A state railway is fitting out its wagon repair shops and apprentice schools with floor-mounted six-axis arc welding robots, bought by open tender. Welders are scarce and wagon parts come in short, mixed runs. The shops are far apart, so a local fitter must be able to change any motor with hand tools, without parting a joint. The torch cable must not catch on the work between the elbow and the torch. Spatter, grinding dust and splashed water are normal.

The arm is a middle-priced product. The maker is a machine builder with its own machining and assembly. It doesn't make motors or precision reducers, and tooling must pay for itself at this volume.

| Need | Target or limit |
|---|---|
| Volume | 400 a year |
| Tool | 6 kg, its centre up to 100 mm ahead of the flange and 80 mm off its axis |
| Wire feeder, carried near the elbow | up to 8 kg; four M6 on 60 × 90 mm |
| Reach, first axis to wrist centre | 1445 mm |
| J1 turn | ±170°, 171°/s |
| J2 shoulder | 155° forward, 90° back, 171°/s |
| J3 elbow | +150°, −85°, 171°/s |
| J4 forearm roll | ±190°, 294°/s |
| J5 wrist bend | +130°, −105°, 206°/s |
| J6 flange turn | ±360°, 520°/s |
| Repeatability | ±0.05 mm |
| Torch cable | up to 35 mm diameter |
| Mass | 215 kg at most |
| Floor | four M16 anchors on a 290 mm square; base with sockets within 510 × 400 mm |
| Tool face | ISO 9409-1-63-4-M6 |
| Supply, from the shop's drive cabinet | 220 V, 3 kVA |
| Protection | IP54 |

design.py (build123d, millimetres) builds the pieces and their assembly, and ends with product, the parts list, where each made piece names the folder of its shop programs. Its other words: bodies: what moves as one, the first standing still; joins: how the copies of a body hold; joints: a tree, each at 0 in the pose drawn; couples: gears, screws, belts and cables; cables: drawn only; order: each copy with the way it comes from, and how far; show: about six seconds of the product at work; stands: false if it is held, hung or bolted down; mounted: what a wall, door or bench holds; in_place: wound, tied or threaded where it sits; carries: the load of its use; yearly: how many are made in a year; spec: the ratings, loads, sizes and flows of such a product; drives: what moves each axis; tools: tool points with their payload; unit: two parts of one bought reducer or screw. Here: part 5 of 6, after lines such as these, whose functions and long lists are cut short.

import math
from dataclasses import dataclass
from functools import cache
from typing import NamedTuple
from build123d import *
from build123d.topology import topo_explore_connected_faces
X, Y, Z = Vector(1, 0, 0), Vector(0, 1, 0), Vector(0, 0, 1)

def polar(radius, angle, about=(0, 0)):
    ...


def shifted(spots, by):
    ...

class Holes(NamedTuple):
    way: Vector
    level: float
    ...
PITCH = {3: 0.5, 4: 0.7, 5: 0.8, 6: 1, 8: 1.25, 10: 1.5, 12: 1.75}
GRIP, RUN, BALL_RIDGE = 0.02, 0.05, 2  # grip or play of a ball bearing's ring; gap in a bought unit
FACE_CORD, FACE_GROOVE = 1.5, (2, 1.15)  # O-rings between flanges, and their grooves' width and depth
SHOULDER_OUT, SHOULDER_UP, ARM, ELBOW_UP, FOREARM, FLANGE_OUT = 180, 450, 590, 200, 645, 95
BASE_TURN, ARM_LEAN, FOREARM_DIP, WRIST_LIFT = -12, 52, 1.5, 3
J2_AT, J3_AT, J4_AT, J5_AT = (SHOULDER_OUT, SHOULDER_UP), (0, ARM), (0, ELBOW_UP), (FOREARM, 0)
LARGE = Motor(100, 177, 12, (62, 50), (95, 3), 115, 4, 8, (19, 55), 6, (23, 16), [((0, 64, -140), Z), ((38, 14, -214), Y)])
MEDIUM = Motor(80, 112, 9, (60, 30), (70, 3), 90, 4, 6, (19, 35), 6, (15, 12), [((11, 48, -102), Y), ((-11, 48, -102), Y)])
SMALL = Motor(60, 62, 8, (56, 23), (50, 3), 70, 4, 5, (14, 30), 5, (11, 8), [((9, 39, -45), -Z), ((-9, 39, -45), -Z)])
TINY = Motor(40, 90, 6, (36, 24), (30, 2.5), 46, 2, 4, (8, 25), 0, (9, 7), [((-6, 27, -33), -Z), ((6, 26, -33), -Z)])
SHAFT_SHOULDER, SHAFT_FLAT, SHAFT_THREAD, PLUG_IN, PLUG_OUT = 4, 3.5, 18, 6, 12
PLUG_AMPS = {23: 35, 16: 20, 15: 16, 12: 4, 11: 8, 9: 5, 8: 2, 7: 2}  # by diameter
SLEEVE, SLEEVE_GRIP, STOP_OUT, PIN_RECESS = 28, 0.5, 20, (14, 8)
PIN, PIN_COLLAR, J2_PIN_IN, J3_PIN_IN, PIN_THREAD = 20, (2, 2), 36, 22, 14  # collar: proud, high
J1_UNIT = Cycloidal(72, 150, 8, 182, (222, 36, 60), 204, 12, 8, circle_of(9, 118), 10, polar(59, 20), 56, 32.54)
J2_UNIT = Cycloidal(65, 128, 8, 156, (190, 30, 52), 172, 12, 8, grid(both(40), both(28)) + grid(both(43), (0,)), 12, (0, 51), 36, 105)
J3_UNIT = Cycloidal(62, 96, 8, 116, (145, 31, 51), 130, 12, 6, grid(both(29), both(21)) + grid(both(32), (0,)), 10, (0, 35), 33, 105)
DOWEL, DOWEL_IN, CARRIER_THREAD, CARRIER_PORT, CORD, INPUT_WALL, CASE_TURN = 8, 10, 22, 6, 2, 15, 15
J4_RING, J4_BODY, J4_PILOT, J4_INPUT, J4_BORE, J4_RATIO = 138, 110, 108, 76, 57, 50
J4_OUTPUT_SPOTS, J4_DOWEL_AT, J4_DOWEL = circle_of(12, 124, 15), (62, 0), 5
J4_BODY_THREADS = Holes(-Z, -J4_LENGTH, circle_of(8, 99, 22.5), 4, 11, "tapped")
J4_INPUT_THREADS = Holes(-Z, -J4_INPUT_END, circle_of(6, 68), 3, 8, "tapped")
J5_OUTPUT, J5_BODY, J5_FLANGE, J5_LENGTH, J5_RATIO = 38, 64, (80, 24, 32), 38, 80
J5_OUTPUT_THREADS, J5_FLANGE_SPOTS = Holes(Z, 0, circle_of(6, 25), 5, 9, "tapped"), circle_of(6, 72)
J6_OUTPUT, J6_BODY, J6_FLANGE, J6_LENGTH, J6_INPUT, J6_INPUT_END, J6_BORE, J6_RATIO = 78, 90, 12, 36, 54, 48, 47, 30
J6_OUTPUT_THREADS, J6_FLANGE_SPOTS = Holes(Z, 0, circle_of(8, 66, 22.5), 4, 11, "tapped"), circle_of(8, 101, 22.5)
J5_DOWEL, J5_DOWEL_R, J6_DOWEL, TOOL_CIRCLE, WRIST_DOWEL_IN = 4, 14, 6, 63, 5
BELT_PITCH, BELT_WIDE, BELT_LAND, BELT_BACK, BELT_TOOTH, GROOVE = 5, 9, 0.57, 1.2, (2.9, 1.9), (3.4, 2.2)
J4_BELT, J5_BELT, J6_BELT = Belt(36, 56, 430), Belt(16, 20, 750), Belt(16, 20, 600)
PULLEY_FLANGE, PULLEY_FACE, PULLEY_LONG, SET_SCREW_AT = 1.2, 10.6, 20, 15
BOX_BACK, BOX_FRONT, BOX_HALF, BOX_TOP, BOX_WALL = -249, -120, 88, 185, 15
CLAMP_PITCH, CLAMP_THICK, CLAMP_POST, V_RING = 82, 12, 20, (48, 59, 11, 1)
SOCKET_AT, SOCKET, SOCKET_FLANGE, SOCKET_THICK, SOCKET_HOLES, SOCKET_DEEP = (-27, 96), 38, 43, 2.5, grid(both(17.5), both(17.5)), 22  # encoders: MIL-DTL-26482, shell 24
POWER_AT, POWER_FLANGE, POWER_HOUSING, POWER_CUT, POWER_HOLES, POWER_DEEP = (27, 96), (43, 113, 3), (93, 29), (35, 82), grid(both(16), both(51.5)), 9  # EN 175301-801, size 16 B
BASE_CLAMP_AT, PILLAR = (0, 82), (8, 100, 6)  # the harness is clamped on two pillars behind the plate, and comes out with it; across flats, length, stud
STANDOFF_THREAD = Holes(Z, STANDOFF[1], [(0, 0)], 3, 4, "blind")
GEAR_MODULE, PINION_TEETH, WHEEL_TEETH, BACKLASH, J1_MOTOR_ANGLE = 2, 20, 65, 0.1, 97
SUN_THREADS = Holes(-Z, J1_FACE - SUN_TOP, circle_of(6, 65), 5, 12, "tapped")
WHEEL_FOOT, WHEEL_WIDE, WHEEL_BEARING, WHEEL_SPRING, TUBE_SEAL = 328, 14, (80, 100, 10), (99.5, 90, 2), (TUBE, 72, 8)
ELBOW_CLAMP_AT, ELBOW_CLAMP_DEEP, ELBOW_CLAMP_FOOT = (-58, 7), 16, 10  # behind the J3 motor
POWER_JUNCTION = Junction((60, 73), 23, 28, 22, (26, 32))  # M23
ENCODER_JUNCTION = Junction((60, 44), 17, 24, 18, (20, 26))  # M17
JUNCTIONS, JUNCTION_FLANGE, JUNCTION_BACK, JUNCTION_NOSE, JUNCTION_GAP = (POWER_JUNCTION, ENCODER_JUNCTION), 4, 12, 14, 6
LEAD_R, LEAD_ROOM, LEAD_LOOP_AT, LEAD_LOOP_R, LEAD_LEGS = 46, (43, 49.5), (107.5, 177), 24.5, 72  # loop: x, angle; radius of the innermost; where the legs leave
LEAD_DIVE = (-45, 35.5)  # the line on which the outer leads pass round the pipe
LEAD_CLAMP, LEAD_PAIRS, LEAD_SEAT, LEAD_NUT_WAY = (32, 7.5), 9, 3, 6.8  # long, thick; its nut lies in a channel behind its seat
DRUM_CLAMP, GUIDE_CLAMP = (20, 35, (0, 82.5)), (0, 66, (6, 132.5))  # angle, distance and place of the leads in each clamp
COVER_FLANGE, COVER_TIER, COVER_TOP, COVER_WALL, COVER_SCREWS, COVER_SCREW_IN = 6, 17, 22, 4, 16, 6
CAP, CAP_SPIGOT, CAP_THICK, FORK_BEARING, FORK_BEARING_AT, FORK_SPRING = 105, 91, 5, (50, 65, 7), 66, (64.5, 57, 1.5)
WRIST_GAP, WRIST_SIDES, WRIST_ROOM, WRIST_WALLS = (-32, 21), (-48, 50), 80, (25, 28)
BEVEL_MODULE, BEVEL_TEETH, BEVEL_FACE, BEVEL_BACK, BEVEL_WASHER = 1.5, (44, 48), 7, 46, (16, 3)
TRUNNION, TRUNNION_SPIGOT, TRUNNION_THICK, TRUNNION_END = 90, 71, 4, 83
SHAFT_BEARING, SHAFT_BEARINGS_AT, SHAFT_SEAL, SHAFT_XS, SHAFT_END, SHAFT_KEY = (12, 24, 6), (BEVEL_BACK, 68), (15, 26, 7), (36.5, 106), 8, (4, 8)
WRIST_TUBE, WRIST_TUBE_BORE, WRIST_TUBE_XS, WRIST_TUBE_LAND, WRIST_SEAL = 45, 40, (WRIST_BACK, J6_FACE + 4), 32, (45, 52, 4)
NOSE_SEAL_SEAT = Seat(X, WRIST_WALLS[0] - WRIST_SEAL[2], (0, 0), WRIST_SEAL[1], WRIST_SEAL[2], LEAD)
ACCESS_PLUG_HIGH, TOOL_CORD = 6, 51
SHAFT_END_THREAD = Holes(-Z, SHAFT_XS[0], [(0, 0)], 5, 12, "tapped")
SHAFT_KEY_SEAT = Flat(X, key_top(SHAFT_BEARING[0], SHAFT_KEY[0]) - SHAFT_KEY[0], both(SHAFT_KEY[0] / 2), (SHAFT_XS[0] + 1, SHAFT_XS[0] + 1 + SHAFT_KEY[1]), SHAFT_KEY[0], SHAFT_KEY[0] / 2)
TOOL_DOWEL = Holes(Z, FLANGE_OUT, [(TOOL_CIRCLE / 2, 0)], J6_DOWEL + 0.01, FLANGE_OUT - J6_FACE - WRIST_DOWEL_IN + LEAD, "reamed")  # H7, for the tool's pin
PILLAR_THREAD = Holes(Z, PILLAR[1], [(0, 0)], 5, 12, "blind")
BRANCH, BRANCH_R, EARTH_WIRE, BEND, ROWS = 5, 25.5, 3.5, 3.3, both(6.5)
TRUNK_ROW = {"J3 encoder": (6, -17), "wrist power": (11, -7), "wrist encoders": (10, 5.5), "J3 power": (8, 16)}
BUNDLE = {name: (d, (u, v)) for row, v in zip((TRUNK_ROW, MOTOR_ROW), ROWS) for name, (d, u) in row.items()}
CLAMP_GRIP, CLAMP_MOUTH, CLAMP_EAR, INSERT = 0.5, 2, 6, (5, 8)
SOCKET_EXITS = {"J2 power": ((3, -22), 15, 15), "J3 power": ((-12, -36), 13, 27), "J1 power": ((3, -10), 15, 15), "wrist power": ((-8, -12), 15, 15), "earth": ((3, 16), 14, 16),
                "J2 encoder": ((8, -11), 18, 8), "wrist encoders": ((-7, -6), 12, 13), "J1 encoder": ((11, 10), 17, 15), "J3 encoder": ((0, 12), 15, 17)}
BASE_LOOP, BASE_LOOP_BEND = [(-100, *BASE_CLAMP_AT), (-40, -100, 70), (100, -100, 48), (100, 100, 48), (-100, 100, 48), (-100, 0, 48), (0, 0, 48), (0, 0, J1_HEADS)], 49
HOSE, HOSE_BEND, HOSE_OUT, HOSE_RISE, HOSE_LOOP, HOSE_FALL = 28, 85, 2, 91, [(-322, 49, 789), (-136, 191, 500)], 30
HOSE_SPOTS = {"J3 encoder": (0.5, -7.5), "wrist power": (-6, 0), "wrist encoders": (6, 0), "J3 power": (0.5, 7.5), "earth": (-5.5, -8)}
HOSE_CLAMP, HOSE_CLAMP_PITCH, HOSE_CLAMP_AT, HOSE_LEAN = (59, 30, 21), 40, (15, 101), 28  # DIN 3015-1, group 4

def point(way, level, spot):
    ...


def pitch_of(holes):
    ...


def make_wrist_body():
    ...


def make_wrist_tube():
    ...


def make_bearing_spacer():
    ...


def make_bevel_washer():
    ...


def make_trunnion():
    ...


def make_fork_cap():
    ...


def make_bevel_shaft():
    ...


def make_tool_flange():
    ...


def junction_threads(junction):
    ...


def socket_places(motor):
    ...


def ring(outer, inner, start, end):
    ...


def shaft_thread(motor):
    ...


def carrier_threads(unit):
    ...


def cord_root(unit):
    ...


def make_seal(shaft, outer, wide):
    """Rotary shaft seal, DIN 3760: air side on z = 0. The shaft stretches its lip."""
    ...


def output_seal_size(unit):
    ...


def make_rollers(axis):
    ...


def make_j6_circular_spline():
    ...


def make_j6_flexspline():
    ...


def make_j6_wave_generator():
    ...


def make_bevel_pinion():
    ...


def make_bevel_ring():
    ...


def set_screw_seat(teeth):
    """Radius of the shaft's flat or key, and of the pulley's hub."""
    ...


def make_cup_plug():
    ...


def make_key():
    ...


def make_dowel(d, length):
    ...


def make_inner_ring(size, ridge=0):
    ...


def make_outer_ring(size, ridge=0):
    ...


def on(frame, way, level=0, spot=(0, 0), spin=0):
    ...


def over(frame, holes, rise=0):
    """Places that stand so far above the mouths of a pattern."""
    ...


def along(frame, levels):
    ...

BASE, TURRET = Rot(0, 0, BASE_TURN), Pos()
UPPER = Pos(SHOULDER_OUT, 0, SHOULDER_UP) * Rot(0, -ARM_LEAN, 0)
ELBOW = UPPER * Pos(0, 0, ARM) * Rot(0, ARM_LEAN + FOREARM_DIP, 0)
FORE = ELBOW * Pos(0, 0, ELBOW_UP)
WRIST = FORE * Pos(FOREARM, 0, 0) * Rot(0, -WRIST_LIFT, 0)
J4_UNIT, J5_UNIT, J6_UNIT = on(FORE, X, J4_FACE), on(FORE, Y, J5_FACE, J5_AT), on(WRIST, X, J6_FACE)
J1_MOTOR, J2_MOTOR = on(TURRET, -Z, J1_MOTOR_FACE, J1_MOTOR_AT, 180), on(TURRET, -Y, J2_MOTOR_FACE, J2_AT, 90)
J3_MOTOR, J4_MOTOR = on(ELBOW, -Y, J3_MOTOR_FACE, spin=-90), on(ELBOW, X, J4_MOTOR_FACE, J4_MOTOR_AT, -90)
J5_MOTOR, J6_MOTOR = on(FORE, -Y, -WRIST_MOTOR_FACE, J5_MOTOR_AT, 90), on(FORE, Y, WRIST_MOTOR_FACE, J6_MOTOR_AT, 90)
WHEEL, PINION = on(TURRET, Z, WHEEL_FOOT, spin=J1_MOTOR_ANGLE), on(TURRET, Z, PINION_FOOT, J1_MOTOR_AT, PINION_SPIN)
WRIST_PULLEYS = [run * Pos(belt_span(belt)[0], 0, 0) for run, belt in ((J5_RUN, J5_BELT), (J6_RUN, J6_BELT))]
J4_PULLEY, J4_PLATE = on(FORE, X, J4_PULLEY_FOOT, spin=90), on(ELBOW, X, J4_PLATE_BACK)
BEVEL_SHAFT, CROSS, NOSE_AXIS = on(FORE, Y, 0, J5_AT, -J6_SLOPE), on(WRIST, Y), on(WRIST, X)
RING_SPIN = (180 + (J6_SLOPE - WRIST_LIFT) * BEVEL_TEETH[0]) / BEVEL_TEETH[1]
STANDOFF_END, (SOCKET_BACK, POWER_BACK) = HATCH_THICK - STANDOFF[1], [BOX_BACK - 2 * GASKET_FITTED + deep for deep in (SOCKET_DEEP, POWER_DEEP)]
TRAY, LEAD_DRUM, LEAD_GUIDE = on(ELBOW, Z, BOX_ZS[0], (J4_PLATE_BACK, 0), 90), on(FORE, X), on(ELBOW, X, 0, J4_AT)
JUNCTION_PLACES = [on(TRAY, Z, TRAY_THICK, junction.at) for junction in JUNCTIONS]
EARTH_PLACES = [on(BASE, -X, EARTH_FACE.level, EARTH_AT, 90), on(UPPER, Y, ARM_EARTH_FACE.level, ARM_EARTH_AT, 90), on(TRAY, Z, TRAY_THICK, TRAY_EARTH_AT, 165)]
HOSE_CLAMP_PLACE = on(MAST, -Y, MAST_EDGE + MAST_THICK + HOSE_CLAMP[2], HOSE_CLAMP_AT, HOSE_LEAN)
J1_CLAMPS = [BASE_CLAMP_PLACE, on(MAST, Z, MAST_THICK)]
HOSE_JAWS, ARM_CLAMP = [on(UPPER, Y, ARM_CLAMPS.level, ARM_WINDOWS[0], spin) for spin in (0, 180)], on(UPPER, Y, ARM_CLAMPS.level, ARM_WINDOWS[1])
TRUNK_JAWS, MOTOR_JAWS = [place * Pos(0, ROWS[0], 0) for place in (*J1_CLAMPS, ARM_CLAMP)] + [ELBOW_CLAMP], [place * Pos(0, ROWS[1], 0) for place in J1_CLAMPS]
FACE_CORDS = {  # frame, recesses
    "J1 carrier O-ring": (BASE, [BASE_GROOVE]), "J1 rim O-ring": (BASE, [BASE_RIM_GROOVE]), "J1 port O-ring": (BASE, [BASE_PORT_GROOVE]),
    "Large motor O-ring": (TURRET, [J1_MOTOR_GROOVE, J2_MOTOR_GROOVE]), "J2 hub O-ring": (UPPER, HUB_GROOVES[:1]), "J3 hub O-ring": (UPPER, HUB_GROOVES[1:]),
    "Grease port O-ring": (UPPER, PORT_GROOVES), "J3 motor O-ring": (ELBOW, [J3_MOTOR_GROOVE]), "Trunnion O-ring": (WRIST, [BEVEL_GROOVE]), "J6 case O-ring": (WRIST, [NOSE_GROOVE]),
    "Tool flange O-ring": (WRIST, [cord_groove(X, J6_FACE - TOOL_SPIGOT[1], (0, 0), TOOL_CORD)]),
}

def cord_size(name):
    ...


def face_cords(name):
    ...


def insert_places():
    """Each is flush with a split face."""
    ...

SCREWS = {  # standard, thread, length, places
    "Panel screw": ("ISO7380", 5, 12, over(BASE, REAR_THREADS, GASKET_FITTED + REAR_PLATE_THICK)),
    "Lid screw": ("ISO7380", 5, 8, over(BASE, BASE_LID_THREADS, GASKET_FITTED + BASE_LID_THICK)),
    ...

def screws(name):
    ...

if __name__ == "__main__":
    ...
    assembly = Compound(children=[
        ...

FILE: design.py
        J5_UNIT * make_rollers("J5"),  # J5 crossed rollers-1
        on(FORE, Y, 0, J5_AT) * make_fork_cap(),  # Fork cap-1
        on(CROSS, Z, FORK_BEARING_AT) * make_outer_ring(FORK_BEARING, BALL_RIDGE),  # Fork bearing outer ring-1
        on(CROSS, Z, FORK_BEARING_AT) * make_inner_ring(FORK_BEARING, BALL_RIDGE),  # Fork bearing inner ring-1
        on(CROSS, Z, FORK_BEARING_AT + FORK_BEARING[2]) * ring(*FORK_SPRING[:2], 0, FORK_SPRING[2]),  # Fork wave washer-1

        WRIST * make_wrist_body(),  # Wrist body-1
        CROSS * make_trunnion(),  # Trunnion-1
        on(CROSS, Z, WRIST_WALLS[1] - ACCESS_PLUG_HIGH) * make_cup_plug(),  # Access plug-1
        BEVEL_SHAFT * make_bevel_shaft(),  # Bevel shaft-1
        on(BEVEL_SHAFT, X, SHAFT_KEY_SEAT.level, (0, sum(SHAFT_KEY_SEAT.vs) / 2)) * make_key(),  # Bevel key-1
        BEVEL_SHAFT * make_bevel_pinion(),  # Bevel pinion-1
        over(BEVEL_SHAFT, SHAFT_END_THREAD, 0.5)[0] * make_bevel_washer(),  # Bevel washer-1
        *[place * make_inner_ring(SHAFT_BEARING) for place in along(CROSS, SHAFT_BEARINGS_AT)],  # Shaft bearing inner ring
        *[place * make_outer_ring(SHAFT_BEARING) for place in along(CROSS, SHAFT_BEARINGS_AT)],  # Shaft bearing outer ring
        on(CROSS, Z, BEVEL_BACK + SHAFT_BEARING[2]) * make_bearing_spacer(),  # Bearing spacer-1
        on(CROSS, -Z, TRUNNION_END) * make_seal(*SHAFT_SEAL),  # Bevel shaft seal-1
        NOSE_AXIS * Rot(0, 0, RING_SPIN) * make_bevel_ring(),  # Bevel ring-1
        J6_UNIT * make_j6_circular_spline(),  # J6 circular spline-1
        J6_UNIT * make_j6_flexspline(),  # J6 flexspline-1
        J6_UNIT * make_j6_wave_generator(),  # J6 wave generator-1
        J6_UNIT * make_rollers("J6"),  # J6 crossed rollers-1
        on(J6_UNIT, Z, -WRIST_DOWEL_IN, TOOL_DOWEL.spots[0]) * make_dowel(J6_DOWEL, 2 * WRIST_DOWEL_IN),  # J6 dowel-1
        on(WRIST, X, NOSE_SEAL_SEAT.level) * make_seal(*WRIST_SEAL),  # Wrist tube seal-1
        NOSE_AXIS * make_wrist_tube(),  # Wrist tube-1
        NOSE_AXIS * make_tool_flange(),  # Tool flange-1

        *face_cords("J1 carrier O-ring"),  # J1 carrier O-ring
        *face_cords("J1 rim O-ring"),  # J1 rim O-ring
        *face_cords("J1 port O-ring"),  # J1 port O-ring
        *face_cords("Large motor O-ring"),  # Large motor O-ring
        *face_cords("J2 hub O-ring"),  # J2 hub O-ring
        *face_cords("J3 hub O-ring"),  # J3 hub O-ring
        *face_cords("Grease port O-ring"),  # Grease port O-ring
        *face_cords("J3 motor O-ring"),  # J3 motor O-ring
        *face_cords("Trunnion O-ring"),  # Trunnion O-ring
        *face_cords("J6 case O-ring"),  # J6 case O-ring
        *face_cords("Tool flange O-ring"),  # Tool flange O-ring

        *screws("Panel screw"),  # Panel screw
        *screws("Lid screw"),  # Lid screw
        *screws("Socket screw"),  # Socket screw
        *screws("Power socket screw"),  # Power socket screw
        *screws("Earth screw"),  # Earth screw
        *screws("Hatch screw"),  # Hatch screw
        *screws("Board screw"),  # Board screw
        *screws("J1 stop screw"),  # J1 stop screw
        *screws("Stop block screw"),  # Stop block screw
        *screws("J1 output screw"),  # J1 output screw
        *screws("J1 case screw"),  # J1 case screw
        *screws("Wheel screw"),  # Wheel screw
        *screws("Shaft screw"),  # Shaft screw
        *screws("Large motor screw"),  # Large motor screw
        *screws("Clamp screw"),  # Clamp screw
        *screws("J1 jaw screw"),  # J1 jaw screw
        *screws("Jaw screw"),  # Jaw screw
        *screws("Conduit clamp screw"),  # Conduit clamp screw
        *screws("Clamp post screw"),  # Clamp post screw
        *screws("J2 case screw"),  # J2 case screw
        *screws("J2 hub screw"),  # J2 hub screw
        *screws("Stop screw"),  # Stop screw
        *screws("J3 stop screw"),  # J3 stop screw
        *screws("J3 hub screw"),  # J3 hub screw
        *screws("J3 case screw"),  # J3 case screw
        *screws("J3 motor screw"),  # J3 motor screw
        *screws("J4 body screw"),  # J4 body screw
        *screws("J4 output screw"),  # J4 output screw
        *screws("J4 pulley screw"),  # J4 pulley screw
        *screws("J4 plate screw"),  # J4 plate screw
        *screws("J4 motor screw"),  # J4 motor screw
        *screws("J4 slide screw"),  # J4 slide screw
        *screws("Tray screw"),  # Tray screw
        *screws("Junction screw"),  # Junction screw
        *screws("Shelf screw"),  # Shelf screw
        *screws("Pipe screw"),  # Pipe screw
        *screws("Lead drum screw"),  # Lead drum screw
        *screws("Lead guide screw"),  # Lead guide screw
        *screws("Lead clamp screw"),  # Lead clamp screw
        *screws("Box screw"),  # Box screw
        *screws("Wrist motor screw"),  # Wrist motor screw
        *screws("Motor plate screw"),  # Motor plate screw
        *screws("Set screw"),  # Set screw
        *screws("J5 flange screw"),  # J5 flange screw
        *screws("J5 output screw"),  # J5 output screw
        *screws("Trunnion screw"),  # Trunnion screw
        *screws("Fork cap screw"),  # Fork cap screw
        *screws("Bevel screw"),  # Bevel screw
        *screws("J6 flange screw"),  # J6 flange screw
        *screws("Tool flange screw"),  # Tool flange screw
        *screws("Cover screw"),  # Cover screw
        *screws("Grease plug"),  # Grease plug
        *screws("Drain plug"),  # Drain plug
    ])


def each(*names):
    """All copies of those pieces."""
    return [f"{name}-{k + 1}" for name in names for k in range(len(SCREWS[name][3]) if name in SCREWS else COUNTS.get(name, 1))]


def some(name, *numbers):
    return [f"{name}-{k}" for k in numbers]


def span(name, first, last):
    return some(name, *range(first, last + 1))


def where(frame, *xyz):
    return [round(v, 3) for v in (frame * Pos(*xyz)).position]


def heading(frame, way):
    return [round(v, 6) for v in (frame * Pos(way)).position - frame.position]


def made(name, material, finish):
    return {name: {"folder": name.lower().replace(" ", "_"), "material": material, "finish": finish}}


def bought(name, sold_as, material, finish, grams, *holes, **words):
    threads = [{"male": False, "d": h.d, "pitch": pitch_of(h), "from": list(point(h.way, h.level, at)), "to": list(point(h.way, h.level, at) - h.way * h.depth)} for h in holes for at in h.spots]
    return {name: {"bought": sold_as, "material": material, "finish": finish, "grams": grams, **({"threads": threads} if threads else {}), **words}}


def male(d, pitch, length):
    return [{"male": True, "d": d, "pitch": pitch, "from": [0, 0, 0], "to": [0, 0, -length]}]


def unit_of(name, sold_as, parts, grams, threads):
    """parts: {part: (material, finish)}, with their grams in that order."""
    return {key: entry for (part, look), weight in zip(parts.items(), grams) for key, entry in bought(f"{name} {part}", sold_as, *look, weight, *threads.get(part, ())).items()}


def motor_plug(motor, kind, d):
    return bought(f"{motor} power plug" if kind == "power" else f"{motor} plug", f"keyed motor {kind} plug {d} mm, {PLUG_AMPS[d]} A, IP67", "PA6-GF30", "black plastic", round(d * d / 30))


def junction_pair(name, rating, junction, *grams):
    return (bought(f"{name} socket", f"keyed circular flange socket M{junction.d} with flange seal, {rating}, IP67", "zinc", "blackened steel", grams[0], junction_threads(junction))
            | bought(f"{name} plug", f"keyed circular plug M{junction.d}, {rating}, IP67", "zinc", "blackened steel", grams[1]))


def servo(name, rating, motor, *grams):
    parts = {"case": ("aluminium", BLACK), "stator": ("electrical steel", "copper"), "rotor": ("steel", "steel"), "bearing": ("bearing steel", "chrome"), "brake": ("steel", "blackened steel"), "encoder": ("FR4", "green plastic")}
    sold_as = f"AC servo motor 220 V {rating}, {motor.side} mm frame, with oil seal, 24 V brake and 23-bit absolute encoder"
    return (unit_of(name, sold_as, parts, grams, {"rotor": [shaft_thread(motor)] * (motor.shaft[0] > SMALL.shaft[0])})
            | motor_plug(name, "power", motor.plugs[0]) | motor_plug(name, "encoder", motor.plugs[1]))


def cycloidal(axis, rating, unit, inputs, *grams):
    parts = {"reducer case": ("steel", ORANGE), "reducer carrier": ("steel", "steel"), "main bearing": ("bearing steel", "chrome"), "cycloid disc": ("bearing steel", "blackened steel"),
             **{part: ("bearing steel", "chrome") if "bearing" in part else ("case-hardened steel", "steel") for part in inputs}}
    return (unit_of(axis, f"cycloidal reducer {rating}, ratio {unit.ratio}", parts, grams, {"reducer carrier": [carrier_threads(unit)], "centre gear": [SUN_THREADS]})
            | lip_seal(f"{axis} output seal", output_seal_size(unit), unit.output // 8) | {f"{axis} case O-ring": {"bought": f"ORING {cord_root(unit):g}x{CORD}"}})


def strain_wave(axis, rating, finish, threads, *grams):
    parts = {"circular spline": ("steel", finish), "flexspline": ("steel", finish), "wave generator": ("steel", "steel"), "crossed rollers": ("bearing steel", "chrome")}
    return unit_of(axis, f"strain wave reducer {rating}, with crossed roller bearing", parts, grams, threads)


def ball_bearing(name, sold_as, grams):
    return bought(f"{name} inner ring", sold_as, "bearing steel", "chrome", round(0.4 * grams)) | bought(f"{name} outer ring", sold_as, "bearing steel", "chrome", round(0.6 * grams))


def wave_washer(name, size, thick, free, newtons, grams):
    return bought(name, f"wave spring washer for bearing, {size[0]} x {size[1]} x {thick}, 4 waves, {free} high when free, {newtons} N at {size[2]} high", "spring steel", "blackened steel", grams)


def lip_seal(name, size, grams):
    return bought(name, "rotary shaft seal {} x {} x {}, type A, nbr".format(*size), "rubber NBR", "black rubber", grams)


def toothed_belt(name, belt):
    return bought(name, f"timing belt HTD 5M, {BELT_WIDE} wide, endless, {belt.length} long", "rubber", "black rubber", round(0.031 * belt.length), flexible=True)


def pulley(name, teeth, shaft, grams):
    hub = set_screw_seat(teeth)[1]
    return bought(name, f"timing pulley HTD 5M, {teeth} teeth, {BELT_WIDE} mm belt, bore {shaft}", "aluminium", "aluminium", grams, Holes(X, hub, [(0, SET_SCREW_AT)], 3, hub - shaft / 2))


def motor_parts(name, number=1):
    return some(f"{name} bearing", 2 * number - 1, 2 * number) + [f"{name} {part}-{number}" for part in ("case", "stator", "brake", "encoder")]


def plugs(name, number=1):
    """Power, then encoder."""
    return [f"{name} power plug-{number}", f"{name} plug-{number}"]


def earth(number):
    return [f"Earth {part}-{number}" for part in ("tag", "washer", "screw")]


def fit_earth(number, travel=30):
    return [put([copy], EARTH_PLACES[number - 1], Z, travel) for copy in earth(number)]


def fit_stops(name, first, places):
    return [put(copies, places[0], Z, J2_PIN_IN + STOP_OUT + 4) for copies in (span("Stop sleeve", first, first + 1), each(f"{name} pin"))] + [screw_in(f"{name} screw")]


def case_parts(axis):
    return each(f"{axis} reducer case", f"{axis} main bearing")


def carrier_parts(axis):
    return each(f"{axis} reducer carrier", f"{axis} cycloid disc")


def wave_parts(axis):
    return each(*[f"{axis} {part}" for part in ("circular spline", "crossed rollers", "flexspline", "wave generator")])


def hinge(name, on_body, moves, frame, axis, limits=None):
    return {"name": name, "type": "hinge", "on": on_body, "moves": moves, "at": where(frame, 0, 0, 0), "axis": heading(frame, axis), **({"range": limits} if limits else {})}


def spinner(name, on_body, frame):
    return hinge(name, on_body, name, frame, Z)


def put(copies, frame=None, way=Z, travel=0):
    return {"put": copies, **({"from": heading(frame, way), "travel": travel} if frame else {})}


def screw_in(name, first=1, last=None):
    _, d, length, places = SCREWS[name]
    return put(span(name, first, last or len(places)), places[first - 1], Z, length + d)


def group(name, *steps):
    return {"group": name, "steps": list(steps)}


def inserts(first, last):
    return [put([f"Insert-{k}"], insert_places()[k - 1], Z, 10) for k in range(first, last + 1)]


def j1_clamp(k):
    """It is closed round the harness, and then screwed down."""
    return group(f"J1 clamp {k}", put(some("Motor jaw", k)), *inserts(2 * k - 1, 2 * k), put(some("J1 cable clamp", k), J1_CLAMPS[k - 1], -Y, 15), put(some("Trunk jaw", k), J1_CLAMPS[k - 1], -Y, 15),
                 screw_in("J1 jaw screw", 2 * k - 1, 2 * k))


def plug_in(name, motor, place, number=1):
    return [put([copy], place * socket, Z, 2 * PLUG_IN) for copy, socket in zip(plugs(name, number), socket_places(motor))]


def lead(d, *stations, finish="black rubber"):
    """stations: (body, frame, corners...). A corner is rounded at more than three diameters, or at its own radius (x, y, z, radius)."""
    corners = [(body, Vector(where(frame, *corner[:3])), [*corner, BEND * d][3]) for body, frame, *points in stations for corner in points]
    ways = [(b[1] - a[1]).normalized() for a, b in zip(corners, corners[1:])]
    through = [(*corners[0][:2], ways[0])]
    for (body, corner, radius), a, b in zip(corners[1:], ways, ways[1:]):
        half = math.radians(a.get_angle(b)) / 2
        reach = radius * math.tan(half)
        middle = [(body, corner + (b - a).normalized() * radius * (1 / math.cos(half) - 1), (a + b).normalized())] if half > 0.5 else []
        bend = [(body, corner - a * reach, a), *middle, (body, corner + b * reach, b)] if reach > 1.5 else [(body, corner, (a + b).normalized())]
        through += bend[(bend[0][1] - through[-1][1]).length < 1:]
    return {"d": d, "finish": finish, "through": [[body, [round(v, 2) for v in p], [round(v, 4) for v in way]] for body, p, way in through + [(*corners[-1][:2], ways[-1])]]}


def beside(path, offset, bend):
    """The corners of a cable that keeps its place in a bundle, which follows the path and bends at that radius."""
    path = [Vector(corner) for corner in path]
    corners = [tuple(path[0] + offset)]
    for a, b, c in zip(path, path[1:], path[2:]):
        come, go = (b - a).normalized(), (c - b).normalized()
        axis, angle = come.cross(go).normalized(), come.get_angle(go)
        inward = offset.dot(axis.cross(come))
        corners.append((*(b + offset - come * inward * math.tan(math.radians(angle / 2))), bend - inward))
        offset = offset.rotate(Axis((0, 0, 0), axis), angle)
    return corners + [tuple(path[-1] + offset)]


def to_plug(body, place, motor, socket, straight):
    return body, place * socket_places(motor)[socket], (0, 0, PLUG_OUT + straight), (0, 0, PLUG_OUT)


def from_base(name, *stations, finish="black rubber"):
    """From its socket in the connector plate through the clamp behind it, round the base, up the J1 tube and on."""
    (back, socket), (d, (u, v)) = (SOCKET_BACK, SOCKET_AT) if "encoder" in name else (POWER_BACK, POWER_AT), BUNDLE[name]
    (y, z), straight, turn_in = shifted(SOCKET_EXITS[name][:1], socket)[0], *SOCKET_EXITS[name][1:]
    loop = beside([(BOX_BACK + PILLAR[1] - turn_in, *BASE_CLAMP_AT), *BASE_LOOP], Vector(0, v, -u), BASE_LOOP_BEND)
    return lead(d, ("base", BASE, (back, y, z), (back + straight, y, z), *loop), ("turret", J1_CLAMPS[1], (u, v, -12)), *stations, finish=finish)


def up_from_clamp(name, rise, *corners):
    return ("turret", J1_CLAMPS[1], (*BUNDLE[name][1], CLAMP_THICK + rise)), ("turret", TURRET, *corners)


def in_hose(spot, start=0, end=0):
    """From so far under the conduit's foot to so far beyond its end in the arm."""
    path = [where(HOSE_CLAMP_PLACE, 0, along, 0) for along in (-HOSE_CLAMP[1] / 2 - HOSE_OUT - start, HOSE_RISE)] + HOSE_LOOP + [where(HOSE_JAWS[0], 0, 0, along) for along in (HOSE_FALL, -HOSE_OUT - end)]
    corners = beside(path, Vector(heading(HOSE_CLAMP_PLACE, Vector(spot[0], 0, -spot[1]))), HOSE_BEND)
    return ("turret", TURRET, *corners[:3]), ("upper arm", Pos(), *corners[3:])


def through_arm(name, stations, climb, beyond, straight, sag):
    """Climbs the mast, bows behind the upper arm in the conduit, runs up inside the arm, and sags under J3 to the clamp on the elbow.
    It runs straight so far beyond the conduit's ends, and before and after the arm's clamp."""
    u, (deep, out) = TRUNK_ROW[name][1], straight
    x, y = ELBOW_CLAMP_AT[0], ELBOW_CLAMP_AT[1] + u
    inside = "upper arm", TRUNK_JAWS[2], (u, 0, -deep), (u, 0, out)
    return from_base(name, *up_from_clamp(name, *climb), *in_hose(HOSE_SPOTS[name], *beyond), inside, ("elbow", ELBOW, (x + 2, y, -sag), (x, y, -20), (x, y, 53)), *stations)


def to_tag(body, number, straight):
    return body, EARTH_PLACES[number - 1], (17 + straight, 0, 2.1), (17, 0, 2.1)


def to_junction(k, straight, *corners):
    """Over the J3 motor and up the far side of the neck."""
    end = -JUNCTION_GAP - JUNCTIONS[k].plug[1]
    return ("elbow", ELBOW, *corners), ("elbow", JUNCTION_PLACES[k], (0, 0, end - straight), (0, 0, end))


def to_j3_motor(socket, straight, *corners):
    """Over the J3 motor and back into its plug."""
    return ("elbow", ELBOW, *corners), to_plug("elbow", J3_MOTOR, MEDIUM, socket, straight)


def to_j4_motor(k, angle, down, out, straight, *corners):
    """From the side of its trunk's plug, under the box."""
    r = JUNCTIONS[k].plug[0] / 2 - 1
    return lead(BRANCH, ("elbow", JUNCTION_PLACES[k], (*polar(r, angle), -down), (*polar(r + out, angle), -down)), ("elbow", ELBOW, *corners), to_plug("elbow", J4_MOTOR, SMALL, k, straight))


def meet(*lines):
    """The corners between lines, each given by the angle and the length of its normal from the J4 axis."""
    return [polar((q - p * math.cos(math.radians(b - a))) / math.sin(math.radians(b - a)), a + 90, polar(p, a)) for (a, p), (b, q) in zip(lines, lines[1:])]


def rolled(fixed, moving, r):
    """The points of a lead's U round the drum, between the levels of its two legs' clamps."""
    middle, tip = LEAD_LOOP_AT

    def at(t):
        """One leg to t = 1, the U to 2, the other leg to 3."""
        (along, out), x, share = polar(r, 180 * min(max(t - 1, 0), 1)), fixed if t < 1.5 else moving, min(t, 3 - t, 1)
        angle = LEAD_LEGS + (tip - LEAD_LEGS) * share + math.degrees(out / LEAD_R)
        return Vector(*polar(LEAD_R, angle), x + (middle + along - x) * (1 - math.cos(math.pi * share)) / 2)
    return [["elbow" if t < 1.5 else "forearm", where(LEAD_GUIDE, *at(t)), heading(LEAD_GUIDE, (at(t + 0.001) - at(t - 0.001)).normalized())] for t in (k / 4 for k in range(1, 12))]


def through_j4(lane, angle, rise, fall, corners, motor, straight):
    """From its socket through the guide's clamp, round the U and through the drum's clamp; then between the pipe and the reducer's liner
    into the motor bay, with slack for the motor to come out as far as its plugs. Lane 0 is the innermost; 0 and 1 carry power."""
    k, legs, pair = lane // 2, (LEAD_LEGS, LEAD_R), polar(BRANCH / 2 + 1, 135 + 180 * lane)
    aside = (2 * k - 1) * LEAD_PAIRS + (lane % 2 - 0.5) * BRANCH
    fixed, moving = GUIDE_CLAMP[2][1] + aside, DRUM_CLAMP[2][1] - aside
    climb = [(GUIDE_CLAMP[1], -fall), *meet(GUIDE_CLAMP[:2], legs), polar(LEAD_R, LEAD_LEGS)]
    dive = [climb[-1], *meet(legs, DRUM_CLAMP[:2], *[LEAD_DIVE] * (lane > 0), (angle, BRANCH_R)), polar(BRANCH_R, angle)]
    first = lead(BRANCH, ("elbow", JUNCTION_PLACES[k], (*pair, JUNCTION_BACK), (*pair, JUNCTION_BACK + rise)), ("elbow", LEAD_GUIDE, *[(*at, fixed) for at in climb]))
    last = lead(BRANCH, ("forearm", LEAD_DRUM, *[(*at, moving) for at in dive], (*dive[-1], corners[0])), ("forearm", FORE, *corners[1:]), to_plug("forearm", motor, TINY, k, straight))
    return first | {"through": first["through"] + rolled(fixed, moving, LEAD_LOOP_R + lane * BRANCH) + last["through"]}


ORANGE, BLACK, EARTH_GREEN = "#f0913c paint", "#1f2122 paint", "#7a9a20 plastic"
PAINTED_OVER = ("J2 hub screw", "J3 hub screw", "J2 case screw", "J3 case screw", "Stop screw", "Clamp post screw", "Cover screw", "J6 flange screw")
ACETAL = "acetal (POM)"
PRINTED = ("J1 cable clamp", "Trunk jaw", "Motor jaw", "Conduit jaw", "Arm cable clamp", "Elbow cable clamp", "Lead clamp")
INSERTS_IN = some("Motor jaw", 1, 1, 2, 2) + some("Arm cable clamp", 1, 1) + some("Elbow cable clamp", 1, 1) + some("Conduit jaw", 1, 2)
COUNTS = {"Clamp pillar": 2, "Stop pin": 2, "J3 stop pin": 2, "Large motor O-ring": 2, "Grease port O-ring": 2, "Standoff": 6, "Clamp post": 3, "Conduit clamp": 2, "Conduit clamp nut": 2, "Conduit jaw": 2, "Hub plug": 2, "Hub plug ring": 2, "J4 plate washer": 4, "Cover gasket": 2, "Motor plate washer": 6,
          **{f"J{k} {part}": 2 for k in (1, 2, 3) for part in ("main bearing", "cycloid disc")}}
MOTORS = {"J1": ("Large motor", 1), "J2": ("Large motor", 2), "J3": ("J3 motor", 1), "J4": ("J4 motor", 1), "J5": ("Wrist motor", 1), "J6": ("Wrist motor", 2)}
STATOR, ROTOR = [{axis: f"{name} {part}-{k}" for axis, (name, k) in MOTORS.items()} for part in ("stator", "rotor")]
FIXED = {axis: motor_parts(*motor) for axis, motor in MOTORS.items()}

# Each rating is the reducer's, or the motor's through gearing of 80% (cycloidal), 70% (strain wave) or 65% (with bevels) if that is less.
RATINGS = {"J1": (490, 1225, 171), "J2": (530, 1500, 171), "J3": (200, 600, 171), "J4": (34, 92, 294), "J5": (22, 43, 206), "J6": (8.5, 25, 520)}  # rated and peak N m, degrees a second


def wrist_drive(axis, k, place, side):
    return [group(f"{axis} motor", put(FIXED[axis] + [ROTOR[axis]]), put(some("Wrist motor plate", k), place, Z, 40), screw_in("Wrist motor screw", 2 * k - 1, 2 * k), put(some("Wrist motor pulley", k), place, Z, 30),
                  screw_in("Set screw", k + 1, k + 1), *plug_in("Wrist motor", TINY, place, k)),
            put([f"@{axis} motor"], FORE, side * Y, 150), put(span("Motor plate washer", 3 * k - 2, 3 * k), FORE, side * Y, 30), screw_in("Motor plate screw", 3 * k - 2, 3 * k),
            put(some("Wrist pulley", k), FORE, side * Y, 30), screw_in("Set screw", k + 3, k + 3), {"put": [f"{axis} belt-1"], "in_place": "wound"},
            put(some("Cover gasket", k), FORE, side * Y, 30), put([f"{axis} belt cover-1"], FORE, side * Y, 40), screw_in("Cover screw", COVER_SCREWS * (k - 1) + 1, COVER_SCREWS * k)]


product = {
    "name": "Six-axis welding robot, 6 kg, 1445 mm",
    "yearly": 400,
    "pieces": {
        **made("Base", "cast iron", BLACK), **made("Turret", "ductile iron", ORANGE), **made("Upper arm", "ductile iron", ORANGE),
        **made("Elbow housing", "aluminium A356", ORANGE), **made("Forearm", "aluminium A356", ORANGE), **made("Wrist body", "aluminium A356", ORANGE),
        **made("J5 belt cover", "aluminium A356", ORANGE), **made("J6 belt cover", "aluminium A356", ORANGE), **made("Cover gasket", "rubber NBR", "black rubber"),
        **made("Lid gasket", "rubber NBR", "black rubber"), **made("Connector gasket", "rubber NBR", "black rubber"), **made("Hatch gasket", "rubber NBR", "black rubber"),
        **made("Base lid", "steel DC01", BLACK), **made("Connector plate", "mild steel S235", BLACK), **made("Battery hatch", "steel DC01", BLACK), **made("Battery board", "FR4", "green plastic"),
        **made("Elbow box", "steel DC01", "#343638 paint"), **made("Feeder shelf", "aluminium 6061-T6", "#343638 paint"), **made("Wrist motor plate", "mild steel S235", "zinc steel"),
        **made("Cable tube", "steel C45", "blackened steel"), **made("Guide pipe", "aluminium 6061-T6", "black anodised"), **made("Wrist tube", "steel C45", "blackened steel"),
        **made("J1 wheel", "alloy steel 42CrMo4", "steel"), **made("J1 pinion", "alloy steel 42CrMo4", "steel"), **made("J4 pulley", "aluminium 6061-T6", "aluminium"), **made("J4 motor plate", "aluminium 6061-T6", "black anodised"),
        **made("Trunnion", "steel C45", "blackened steel"), **made("Fork cap", "aluminium 6061-T6", "aluminium"), **made("Bevel shaft", "steel C45", "steel"), **made("Bearing spacer", "steel C45", "steel"),
        **made("Tool flange", "steel C45", "blackened steel"), **made("Stop pin", "alloy steel 42CrMo4", ORANGE), **made("J3 stop pin", "alloy steel 42CrMo4", "blackened steel"),
        **made("J1 stop pin", "steel C45", "blackened steel"), **made("Pinion washer", "alloy steel 42CrMo4", "blackened steel"), **made("Bevel washer", "alloy steel 42CrMo4", "blackened steel"),
        **made("J4 belt gasket", "foam", "black rubber"), **made("Box gasket", "foam", "black rubber"), **made("Tray gasket", "foam", "black rubber"),
        **made("Harness mast", "mild steel S235", ORANGE), **made("J4 motor slide", "mild steel S235", BLACK), **made("Box tray", "steel DC01", "#343638 paint"),
        **made("Lead drum", ACETAL, "white plastic"), **made("Near lead guide", ACETAL, "white plastic"), **made("Far lead guide", ACETAL, "white plastic"), **made("J1 stop block", ACETAL, "black plastic"),
        **{key: entry for name in PRINTED for key, entry in made(name, "PA12", "black plastic").items()},
        **servo("Large motor", "2 kW 6.4 N m", LARGE, 2100, 1900, 1600, 70, 1000, 45),
        **servo("J3 motor", "750 W 2.4 N m", MEDIUM, 950, 750, 720, 35, 480, 22),
        **servo("J4 motor", "200 W 0.64 N m", SMALL, 430, 210, 240, 18, 150, 16),
        **servo("Wrist motor", "100 W 0.32 N m", TINY, 200, 160, 140, 5, 120, 7),
        **cycloidal("J1", "with hollow centre gear on a ball bearing 6812, 490 N m", J1_UNIT, ("centre gear", "gear bearing inner ring", "gear bearing outer ring"), 5400, 7000, 350, 370, 1340, 44, 66),
        **cycloidal("J2", "with input gear, 600 N m", J2_UNIT, ["input gear"], 3450, 4900, 300, 245, 460),
        **cycloidal("J3", "with input gear, 245 N m", J3_UNIT, ["input gear"], 1700, 2400, 225, 160, 400),
        **strain_wave("J4", f"large bore, 39 N m, ratio {J4_RATIO}", ORANGE, {"circular spline": [J4_BODY_THREADS], "wave generator": [J4_INPUT_THREADS]}, 950, 1090, 960, 46),
        **strain_wave("J5", f"with input shaft, 22 N m, ratio {J5_RATIO}", "blackened steel", {"flexspline": [J5_OUTPUT_THREADS]}, 600, 140, 105, 7),
        **strain_wave("J6", f"large bore, 15 N m, ratio {J6_RATIO}", ORANGE, {"flexspline": [J6_OUTPUT_THREADS]}, 900, 340, 240, 15),
        **bought("Bevel pinion", f"hardened bevel gear, module {BEVEL_MODULE}, {BEVEL_TEETH[0]} teeth", "case-hardened steel", "steel", 185),
        **bought("Bevel ring", f"hardened bevel ring gear, module {BEVEL_MODULE}, {BEVEL_TEETH[1]} teeth", "case-hardened steel", "steel", 110),
        **toothed_belt("J4 belt", J4_BELT), **toothed_belt("J5 belt", J5_BELT), **toothed_belt("J6 belt", J6_BELT),
        **pulley("J4 motor pulley", J4_BELT.small, SMALL.shaft[0], 90), **pulley("Wrist motor pulley", J5_BELT.small, TINY.shaft[0], 17), **pulley("Wrist pulley", J5_BELT.large, SHAFT_END, 27),
        **ball_bearing("Wheel bearing", "ball bearing 6816, 80 x 100 x 10", 150), **ball_bearing("Fork bearing", "ball bearing 6810-2RS, 50 x 65 x 7", 52),
        "Shaft bearing inner ring": {"bought": "BEARING 6901"}, "Shaft bearing outer ring": {"bought": "BEARING 6901"},
        **lip_seal("Cable tube seal", TUBE_SEAL, 35), **lip_seal("Bevel shaft seal", SHAFT_SEAL, 6), **lip_seal("Wrist tube seal", WRIST_SEAL, 4),
        **wave_washer("Wheel wave washer", WHEEL_SPRING, 0.8, 4.9, 200, 9), **wave_washer("Fork wave washer", FORK_SPRING, 0.6, 2.6, 100, 3.5),
        **{name: {"bought": f"ORING {cord_size(name):g}x{FACE_CORD}"} for name in FACE_CORDS}, **bought("Cable tube V-ring", "V-ring seal VS 50, nbr", "rubber NBR", "black rubber", 8),
        **bought("Access plug", "cup plug 35 x 6, steel", "steel", "zinc steel", 11), **bought("Pipe grommet", "rubber diaphragm grommet for a 60 mm hole and a 45 mm pipe, 1.5 mm panel", "rubber", "black rubber", 11),
        **bought("Box plug", "rubber blanking cup for a 45 mm hole, 1.5 mm panel", "rubber", "black rubber", 6), "Earth nut": {"bought": "CLINCH M5"},
        **bought("J1 stop sleeve", "polyurethane cap 28 x 21.5 x 38, 90 Shore A", "TPU", "black rubber", 12), **bought("Stop sleeve", "polyurethane bush 28 x 19.5 x 18, 90 Shore A", "TPU", "#f0913c plastic", 7),
        **bought("Power socket", "heavy-duty rectangular socket, size 16 B, bulkhead housing, 6 contacts 40 A and 20 contacts 16 A, 400 V, leading earth, IP65", "aluminium", "blackened steel", 260),
        **bought("Encoder socket", "circular flange socket, shell 24, 31 pins, key N, IP67", "aluminium", "blackened steel", 110),
        **bought("Socket gasket", "flange gasket for a shell 24 socket, 1 mm", "rubber NBR", "black rubber", 0.8), **bought("Power socket gasket", "flange gasket for a size 16 B housing, 1 mm", "rubber NBR", "black rubber", 2.4),
        **bought("Clamp pillar", "male-female hexagon standoff M5 x 100 + 6, 8 across flats, steel", "steel", "zinc steel", 42,
                 threads=male(5, PITCH[5], PILLAR[2]) + [{"male": False, "d": 5, "pitch": PITCH[5], "from": [0, 0, PILLAR[1]], "to": [0, 0, PILLAR[1] - PILLAR_THREAD.depth]}]),
        **junction_pair("Wrist power", "12 pins, 10 A, 250 V, leading earth", POWER_JUNCTION, 35, 45), **junction_pair("Wrist encoder", "12 pins, 3 A, 60 V, screened", ENCODER_JUNCTION, 20, 25),
        **bought("Conduit clamp", "half of a pipe clamp DIN 3015-1, group 4, for 28 mm", "PP", "black plastic", 14), "Conduit clamp nut": {"bought": "ISO7040 M6"}, "Lead clamp nut": {"bought": "ISO4032 M4"}, "Insert": {"bought": f"INSERT M4x{INSERT[1]}"},
        **bought("Hub plug ring", "flat sealing ring DIN 7603 10 x 14 x 1, copper, for M10", "copper", "copper", 0.6),
        **bought("Belt port ring", "flat sealing ring DIN 7603 14 x 18 x 1.5, copper, for M14", "copper", "copper", 1.3),
        **bought("Belt port plug", "screw plug DIN908 M14x1.5, steel, hexagon socket 6", "steel", ORANGE, 18, threads=male(14, 1.5, 12)),
        **bought("Clamp post", "aluminium spacer 10 x 5.3 x 20", "aluminium", ORANGE, 3), **bought("Earth tag", "crimp ring terminal M5, 2.5 mm2", "copper", "tin", 1),
        **bought("Earth washer", "toothed lock washer DIN 6798 A 5.3", "spring steel", "zinc steel", 0.3),
        **bought("Battery box", "closed battery box 3.6 V 5.4 Ah, with two primary AA cells, fuse and plug", "ABS", "black plastic", 50),
        **bought("Bevel key", "parallel key DIN 6885 A 4 x 4 x 8", "steel C45", "steel", 1),
        **bought("Hub plug", "screw plug DIN908 M10x1, steel, hexagon socket 5", "steel", ORANGE, 7, threads=male(10, 1, 8)),
        **bought("Grease nipple", "cone grease nipple M6", "steel", ORANGE, 3, threads=male(6, 1, 5.5)),
        **bought("Standoff", "blind self-clinching standoff M3, 8 long", "steel", BLACK, 0.7, STANDOFF_THREAD),
        "Dowel": {"bought": f"ISO2338 {DOWEL}x{2 * DOWEL_IN}"}, "J4 dowel": {"bought": f"ISO2338 {J4_DOWEL}x14"},
        "J5 dowel": {"bought": f"ISO2338 {J5_DOWEL}x{2 * WRIST_DOWEL_IN}"}, "J6 dowel": {"bought": f"ISO2338 {J6_DOWEL}x{2 * WRIST_DOWEL_IN}"},
        "J4 plate washer": {"bought": "ISO7089 M5"}, "Motor plate washer": {"bought": "ISO7089 M4"},
        **{name: {"bought": f"{standard} M{d}x{length}", "finish": ORANGE if name in PAINTED_OVER else "blackened steel"} for name, (standard, d, length, _) in SCREWS.items()},
        **bought("Grease plug", "taper screw plug DIN906 M8x1, steel, hexagon socket 4", "steel", "blackened steel", 2.5, threads=male(8, 1, 8)),
        **bought("Drain plug", "taper screw plug DIN906 M14x1.5, steel, hexagon socket 7", "steel", "blackened steel", 9, threads=male(14, 1.5, 10)),
    },
    "bodies": {
        "base": ["Base-1"],
        "turret": each("Turret", "J1 output seal", "J2 output seal", "J1 case O-ring", "J2 case O-ring", "Large motor O-ring", "Wheel bearing outer ring", "Wheel wave washer", "Cable tube seal", "Clamp post", "Clamp post screw", "J1 case screw", "J2 case screw", "Large motor screw", "Grease nipple")
        + case_parts("J1") + case_parts("J2") + FIXED["J1"] + FIXED["J2"] + plugs(*MOTORS["J1"]) + plugs(*MOTORS["J2"]) + each("Stop pin", "Stop screw") + span("Stop sleeve", 1, 2) + span("Grease plug", 1, 2)
        + each("Harness mast", "Conduit clamp", "Conduit clamp screw", "Conduit clamp nut") + ["J1 cable clamp-2", "Trunk jaw-2", "Motor jaw-2"] + span("J1 jaw screw", 3, 4) + span("Insert", 3, 4) + span("Clamp screw", 9, 10),
        "J1 wheel": each("J1 centre gear", "J1 gear bearing inner ring", "J1 wheel", "Wheel screw", "Wheel bearing inner ring"),
        "J1 rotor": [ROTOR["J1"], "J1 pinion-1", "Pinion washer-1", "Shaft screw-1"],
        "J2 rotor": [ROTOR["J2"], "J2 input gear-1", "Shaft screw-2"],
        "upper arm": each("Upper arm", "J2 hub screw", "J3 hub screw", "Hub plug", "Hub plug ring", "J2 hub O-ring", "J3 hub O-ring", "Grease port O-ring", "Arm cable clamp", "Conduit jaw") + carrier_parts("J2") + carrier_parts("J3")
        + span("Dowel", 2, 3) + span("Clamp screw", 3, 6) + each("J3 stop pin", "J3 stop screw") + span("Stop sleeve", 3, 4) + earth(2) + ["Trunk jaw-3"] + some("Jaw screw", 1, 2, 5, 6) + some("Insert", 5, 6, 9, 10),
        "elbow": each("Elbow housing", "J3 output seal", "J3 case O-ring", "J3 motor O-ring", "Elbow cable clamp", "J3 case screw", "J3 motor screw", "J4 circular spline", "J4 crossed rollers", "J4 body screw", "J4 belt", "J4 motor plate", "J4 plate washer", "J4 plate screw", "J4 motor screw",
                      "J4 motor slide", "J4 slide screw", "Belt port plug", "Belt port ring", "Box tray", "Tray gasket", "Tray screw", "Near lead guide", "Far lead guide", "Lead guide screw",
                      "Wrist power socket", "Wrist power plug", "Wrist encoder socket", "Wrist encoder plug", "Junction screw", "Elbow box", "Feeder shelf", "Shelf screw", "Pipe grommet", "Box plug", "Box gasket", "J4 belt gasket", "Earth nut", "Box screw")
        + earth(3) + case_parts("J3") + FIXED["J3"] + FIXED["J4"] + plugs("J3 motor") + plugs("J4 motor") + ["Grease plug-3"] + span("Clamp screw", 7, 8)
        + ["Trunk jaw-4", "Lead clamp-1", "Lead clamp screw-1", "Lead clamp nut-1"] + span("Jaw screw", 3, 4) + span("Insert", 7, 8),
        "J3 rotor": [ROTOR["J3"], "J3 input gear-1", "Shaft screw-3"],
        "J4 input": each("J4 wave generator", "J4 pulley", "J4 pulley screw"),
        "J4 rotor": [ROTOR["J4"], "J4 motor pulley-1", "Set screw-1"],
        "forearm": each("Forearm", "J4 flexspline", "J4 dowel", "J4 output screw", "Guide pipe", "Pipe screw", "Lead drum", "Lead drum screw", "Motor plate washer", "Motor plate screw", "Wrist motor screw", "J5 belt", "J6 belt", "Cover gasket", "J5 belt cover", "J6 belt cover", "Cover screw",
                        "J5 circular spline", "J5 crossed rollers", "J5 flange screw", "Fork cap", "Fork cap screw", "Fork bearing outer ring", "Fork wave washer") + FIXED["J5"] + FIXED["J6"] + plugs(*MOTORS["J5"]) + plugs(*MOTORS["J6"]) + span("Wrist motor plate", 1, 2)
        + ["Lead clamp-2", "Lead clamp screw-2", "Lead clamp nut-2"],
        "J5 input": ["J5 wave generator-1", "Wrist pulley-1", "Set screw-4"],
        "J5 rotor": [ROTOR["J5"], "Wrist motor pulley-1", "Set screw-2"],
        "J6 rotor": [ROTOR["J6"], "Wrist motor pulley-2", "Set screw-3"],
        "wrist": each("Wrist body", "J5 flexspline", "J5 dowel", "J5 output screw", "Trunnion", "Trunnion screw", "Trunnion O-ring", "J6 case O-ring", "Access plug", "Fork bearing inner ring", "Bevel shaft seal", "J6 circular spline", "J6 crossed rollers", "J6 flange screw", "Wrist tube seal")
        + span("Shaft bearing outer ring", 1, 2) + span("Grease plug", 4, 5),
        "bevel shaft": each("Bevel shaft", "Bevel key", "Bevel pinion", "Bevel washer", "Bevel screw", "Bearing spacer") + span("Shaft bearing inner ring", 1, 2) + ["Wrist pulley-2", "Set screw-5"],
        "J6 input": each("J6 wave generator", "Bevel ring"),
        "flange": each("Tool flange", "J6 flexspline", "J6 dowel", "Tool flange screw", "Tool flange O-ring", "Wrist tube"),
    },
    "joins": [[a, b, "press"] for a, b in (
        *[(standoff, "Battery hatch-1") for standoff in each("Standoff")], *[(f"Dowel-{k}", f"J{k} reducer carrier-1") for k in (1, 2, 3)], ("J4 dowel-1", "J4 flexspline-1"),
        ("J5 dowel-1", "Wrist body-1"), ("J6 dowel-1", "Tool flange-1"),
        *[(f"J{k} output seal-1", f"J{k} reducer case-1") for k in (1, 2, 3)],
        *[(plug, f"{name} case-{k}") for name, k in MOTORS.values() for plug in plugs(name, k)], *[(f"Wrist {kind} plug-1", f"Wrist {kind} socket-1") for kind in ("power", "encoder")],  # a plug is pushed home and held by its own locking ring
        ("Cable tube V-ring-1", "Cable tube-1"), ("J1 stop sleeve-1", "J1 stop pin-1"),  # stretched on
        ("Cable tube-1", "Base-1"), ("Earth nut-1", "Box tray-1"), ("Wrist tube-1", "Tool flange-1"),
        ("Bevel ring-1", "J6 wave generator-1"),  # an anvil through the output's bore backs the generator, so that no force passes the reducer's bearings
        ("Cable tube seal-1", "Turret-1"), ("Bevel shaft seal-1", "Trunnion-1"), ("Wrist tube seal-1", "Wrist body-1"), ("Access plug-1", "Wrist body-1"),
        *[(f"Insert-{k + 1}", piece) for k, piece in enumerate(INSERTS_IN)],  # set hot
        ("Wheel bearing inner ring-1", "J1 wheel-1"), ("Fork bearing inner ring-1", "Trunnion-1"),
        *[(f"Shaft bearing outer ring-{k}", "Trunnion-1") for k in (1, 2)])]
    + [["J4 belt gasket-1", "Elbow housing-1", "glue"], ["Box gasket-1", "J4 motor plate-1", "glue"], ["Tray gasket-1", "Box tray-1", "glue"]],  # self-adhesive closed-cell EPDM
    # The ranges are the controller's, which also keeps the forearm off the base. The stop pins of J1 to J3 and the lugs of J5 stand 2 to 4 degrees beyond them.
    # J4 and J6 turn more than once round, and have no stop. J3 is mastered by a key in its two slots, each other axis where its two marks are in line.
    "joints": [
        hinge("J1", "base", "turret", TURRET, Z, [BASE_TURN - 170, BASE_TURN + 170]),
        hinge("J2", "turret", "upper arm", UPPER, Y, [ARM_LEAN - 90, ARM_LEAN + 155]),
        hinge("J3", "upper arm", "elbow", ELBOW, -Y, [ARM_LEAN + FOREARM_DIP - 85, ARM_LEAN + FOREARM_DIP + 150]),
        hinge("J4", "elbow", "forearm", J4_UNIT, Z, [-190, 190]),
        hinge("J5", "forearm", "wrist", WRIST, -Y, [-105 - WRIST_LIFT, 130 - WRIST_LIFT]),
        hinge("J6", "wrist", "flange", J6_UNIT, Z, [-360, 360]),
        spinner("J1 wheel", "turret", WHEEL), spinner("J1 rotor", "turret", PINION), spinner("J2 rotor", "turret", J2_MOTOR), spinner("J3 rotor", "elbow", J3_MOTOR),
        spinner("J4 input", "elbow", J4_PULLEY), spinner("J4 rotor", "elbow", J4_MOTOR), spinner("J5 input", "forearm", WRIST_PULLEYS[0]), spinner("J5 rotor", "forearm", J5_MOTOR),
        spinner("J6 input", "wrist", J6_UNIT), spinner("bevel shaft", "wrist", WRIST_PULLEYS[1]), spinner("J6 rotor", "forearm", J6_MOTOR),
    ],
    "couples": [
        {"follows": "J1 wheel", "drive": "J1", "ratio": J1_UNIT.ratio, "between": ["J1 centre gear-1", "J1 reducer carrier-1"], "unit": True},
        {"follows": "J1 rotor", "drive": "J1 wheel", "ratio": -WHEEL_TEETH / PINION_TEETH, "between": ["J1 pinion-1", "J1 wheel-1"]},
        {"follows": "J2 rotor", "drive": "J2", "ratio": -J2_UNIT.ratio, "between": ["J2 input gear-1", "J2 reducer carrier-1"], "unit": True},
        {"follows": "J3 rotor", "drive": "J3", "ratio": -J3_UNIT.ratio, "between": ["J3 input gear-1", "J3 reducer carrier-1"], "unit": True},
        *[{"follows": f"{axis} input", "drive": axis, "ratio": -ratio, "between": [f"{axis} wave generator-1", f"{axis} flexspline-1"], "unit": True} for axis, ratio in (("J4", J4_RATIO), ("J5", J5_RATIO), ("J6", J6_RATIO))],
        {"follows": "J4 rotor", "drive": "J4 input", "between": ["J4 motor pulley-1", "J4 pulley-1"], "belt": "J4 belt-1"},
        {"follows": "J5 rotor", "drive": "J5 input", "between": ["Wrist motor pulley-1", "Wrist pulley-1"], "belt": "J5 belt-1"},
        {"follows": "bevel shaft", "drive": "J6 input", "ratio": -BEVEL_TEETH[1] / BEVEL_TEETH[0], "between": ["Bevel pinion-1", "Bevel ring-1"]},
        {"follows": "J6 rotor", "drive": "bevel shaft", "between": ["Wrist motor pulley-2", "Wrist pulley-2"], "belt": "J6 belt-1"},  # J5 adds its own angle to this belt's
    ],
    "drives": [{"joint": axis, "by": [STATOR[axis], ROTOR[axis]], "rated": rated, "peak": peak, "speed": speed, "brake": True, **({"with": "J5"} if axis == "J6" else {})} for axis, (rated, peak, speed) in RATINGS.items()],
    "tools": [{"on": "Tool flange-1", "at": where(WRIST, FLANGE_OUT, 0, 0), "payload_kg": 6}],
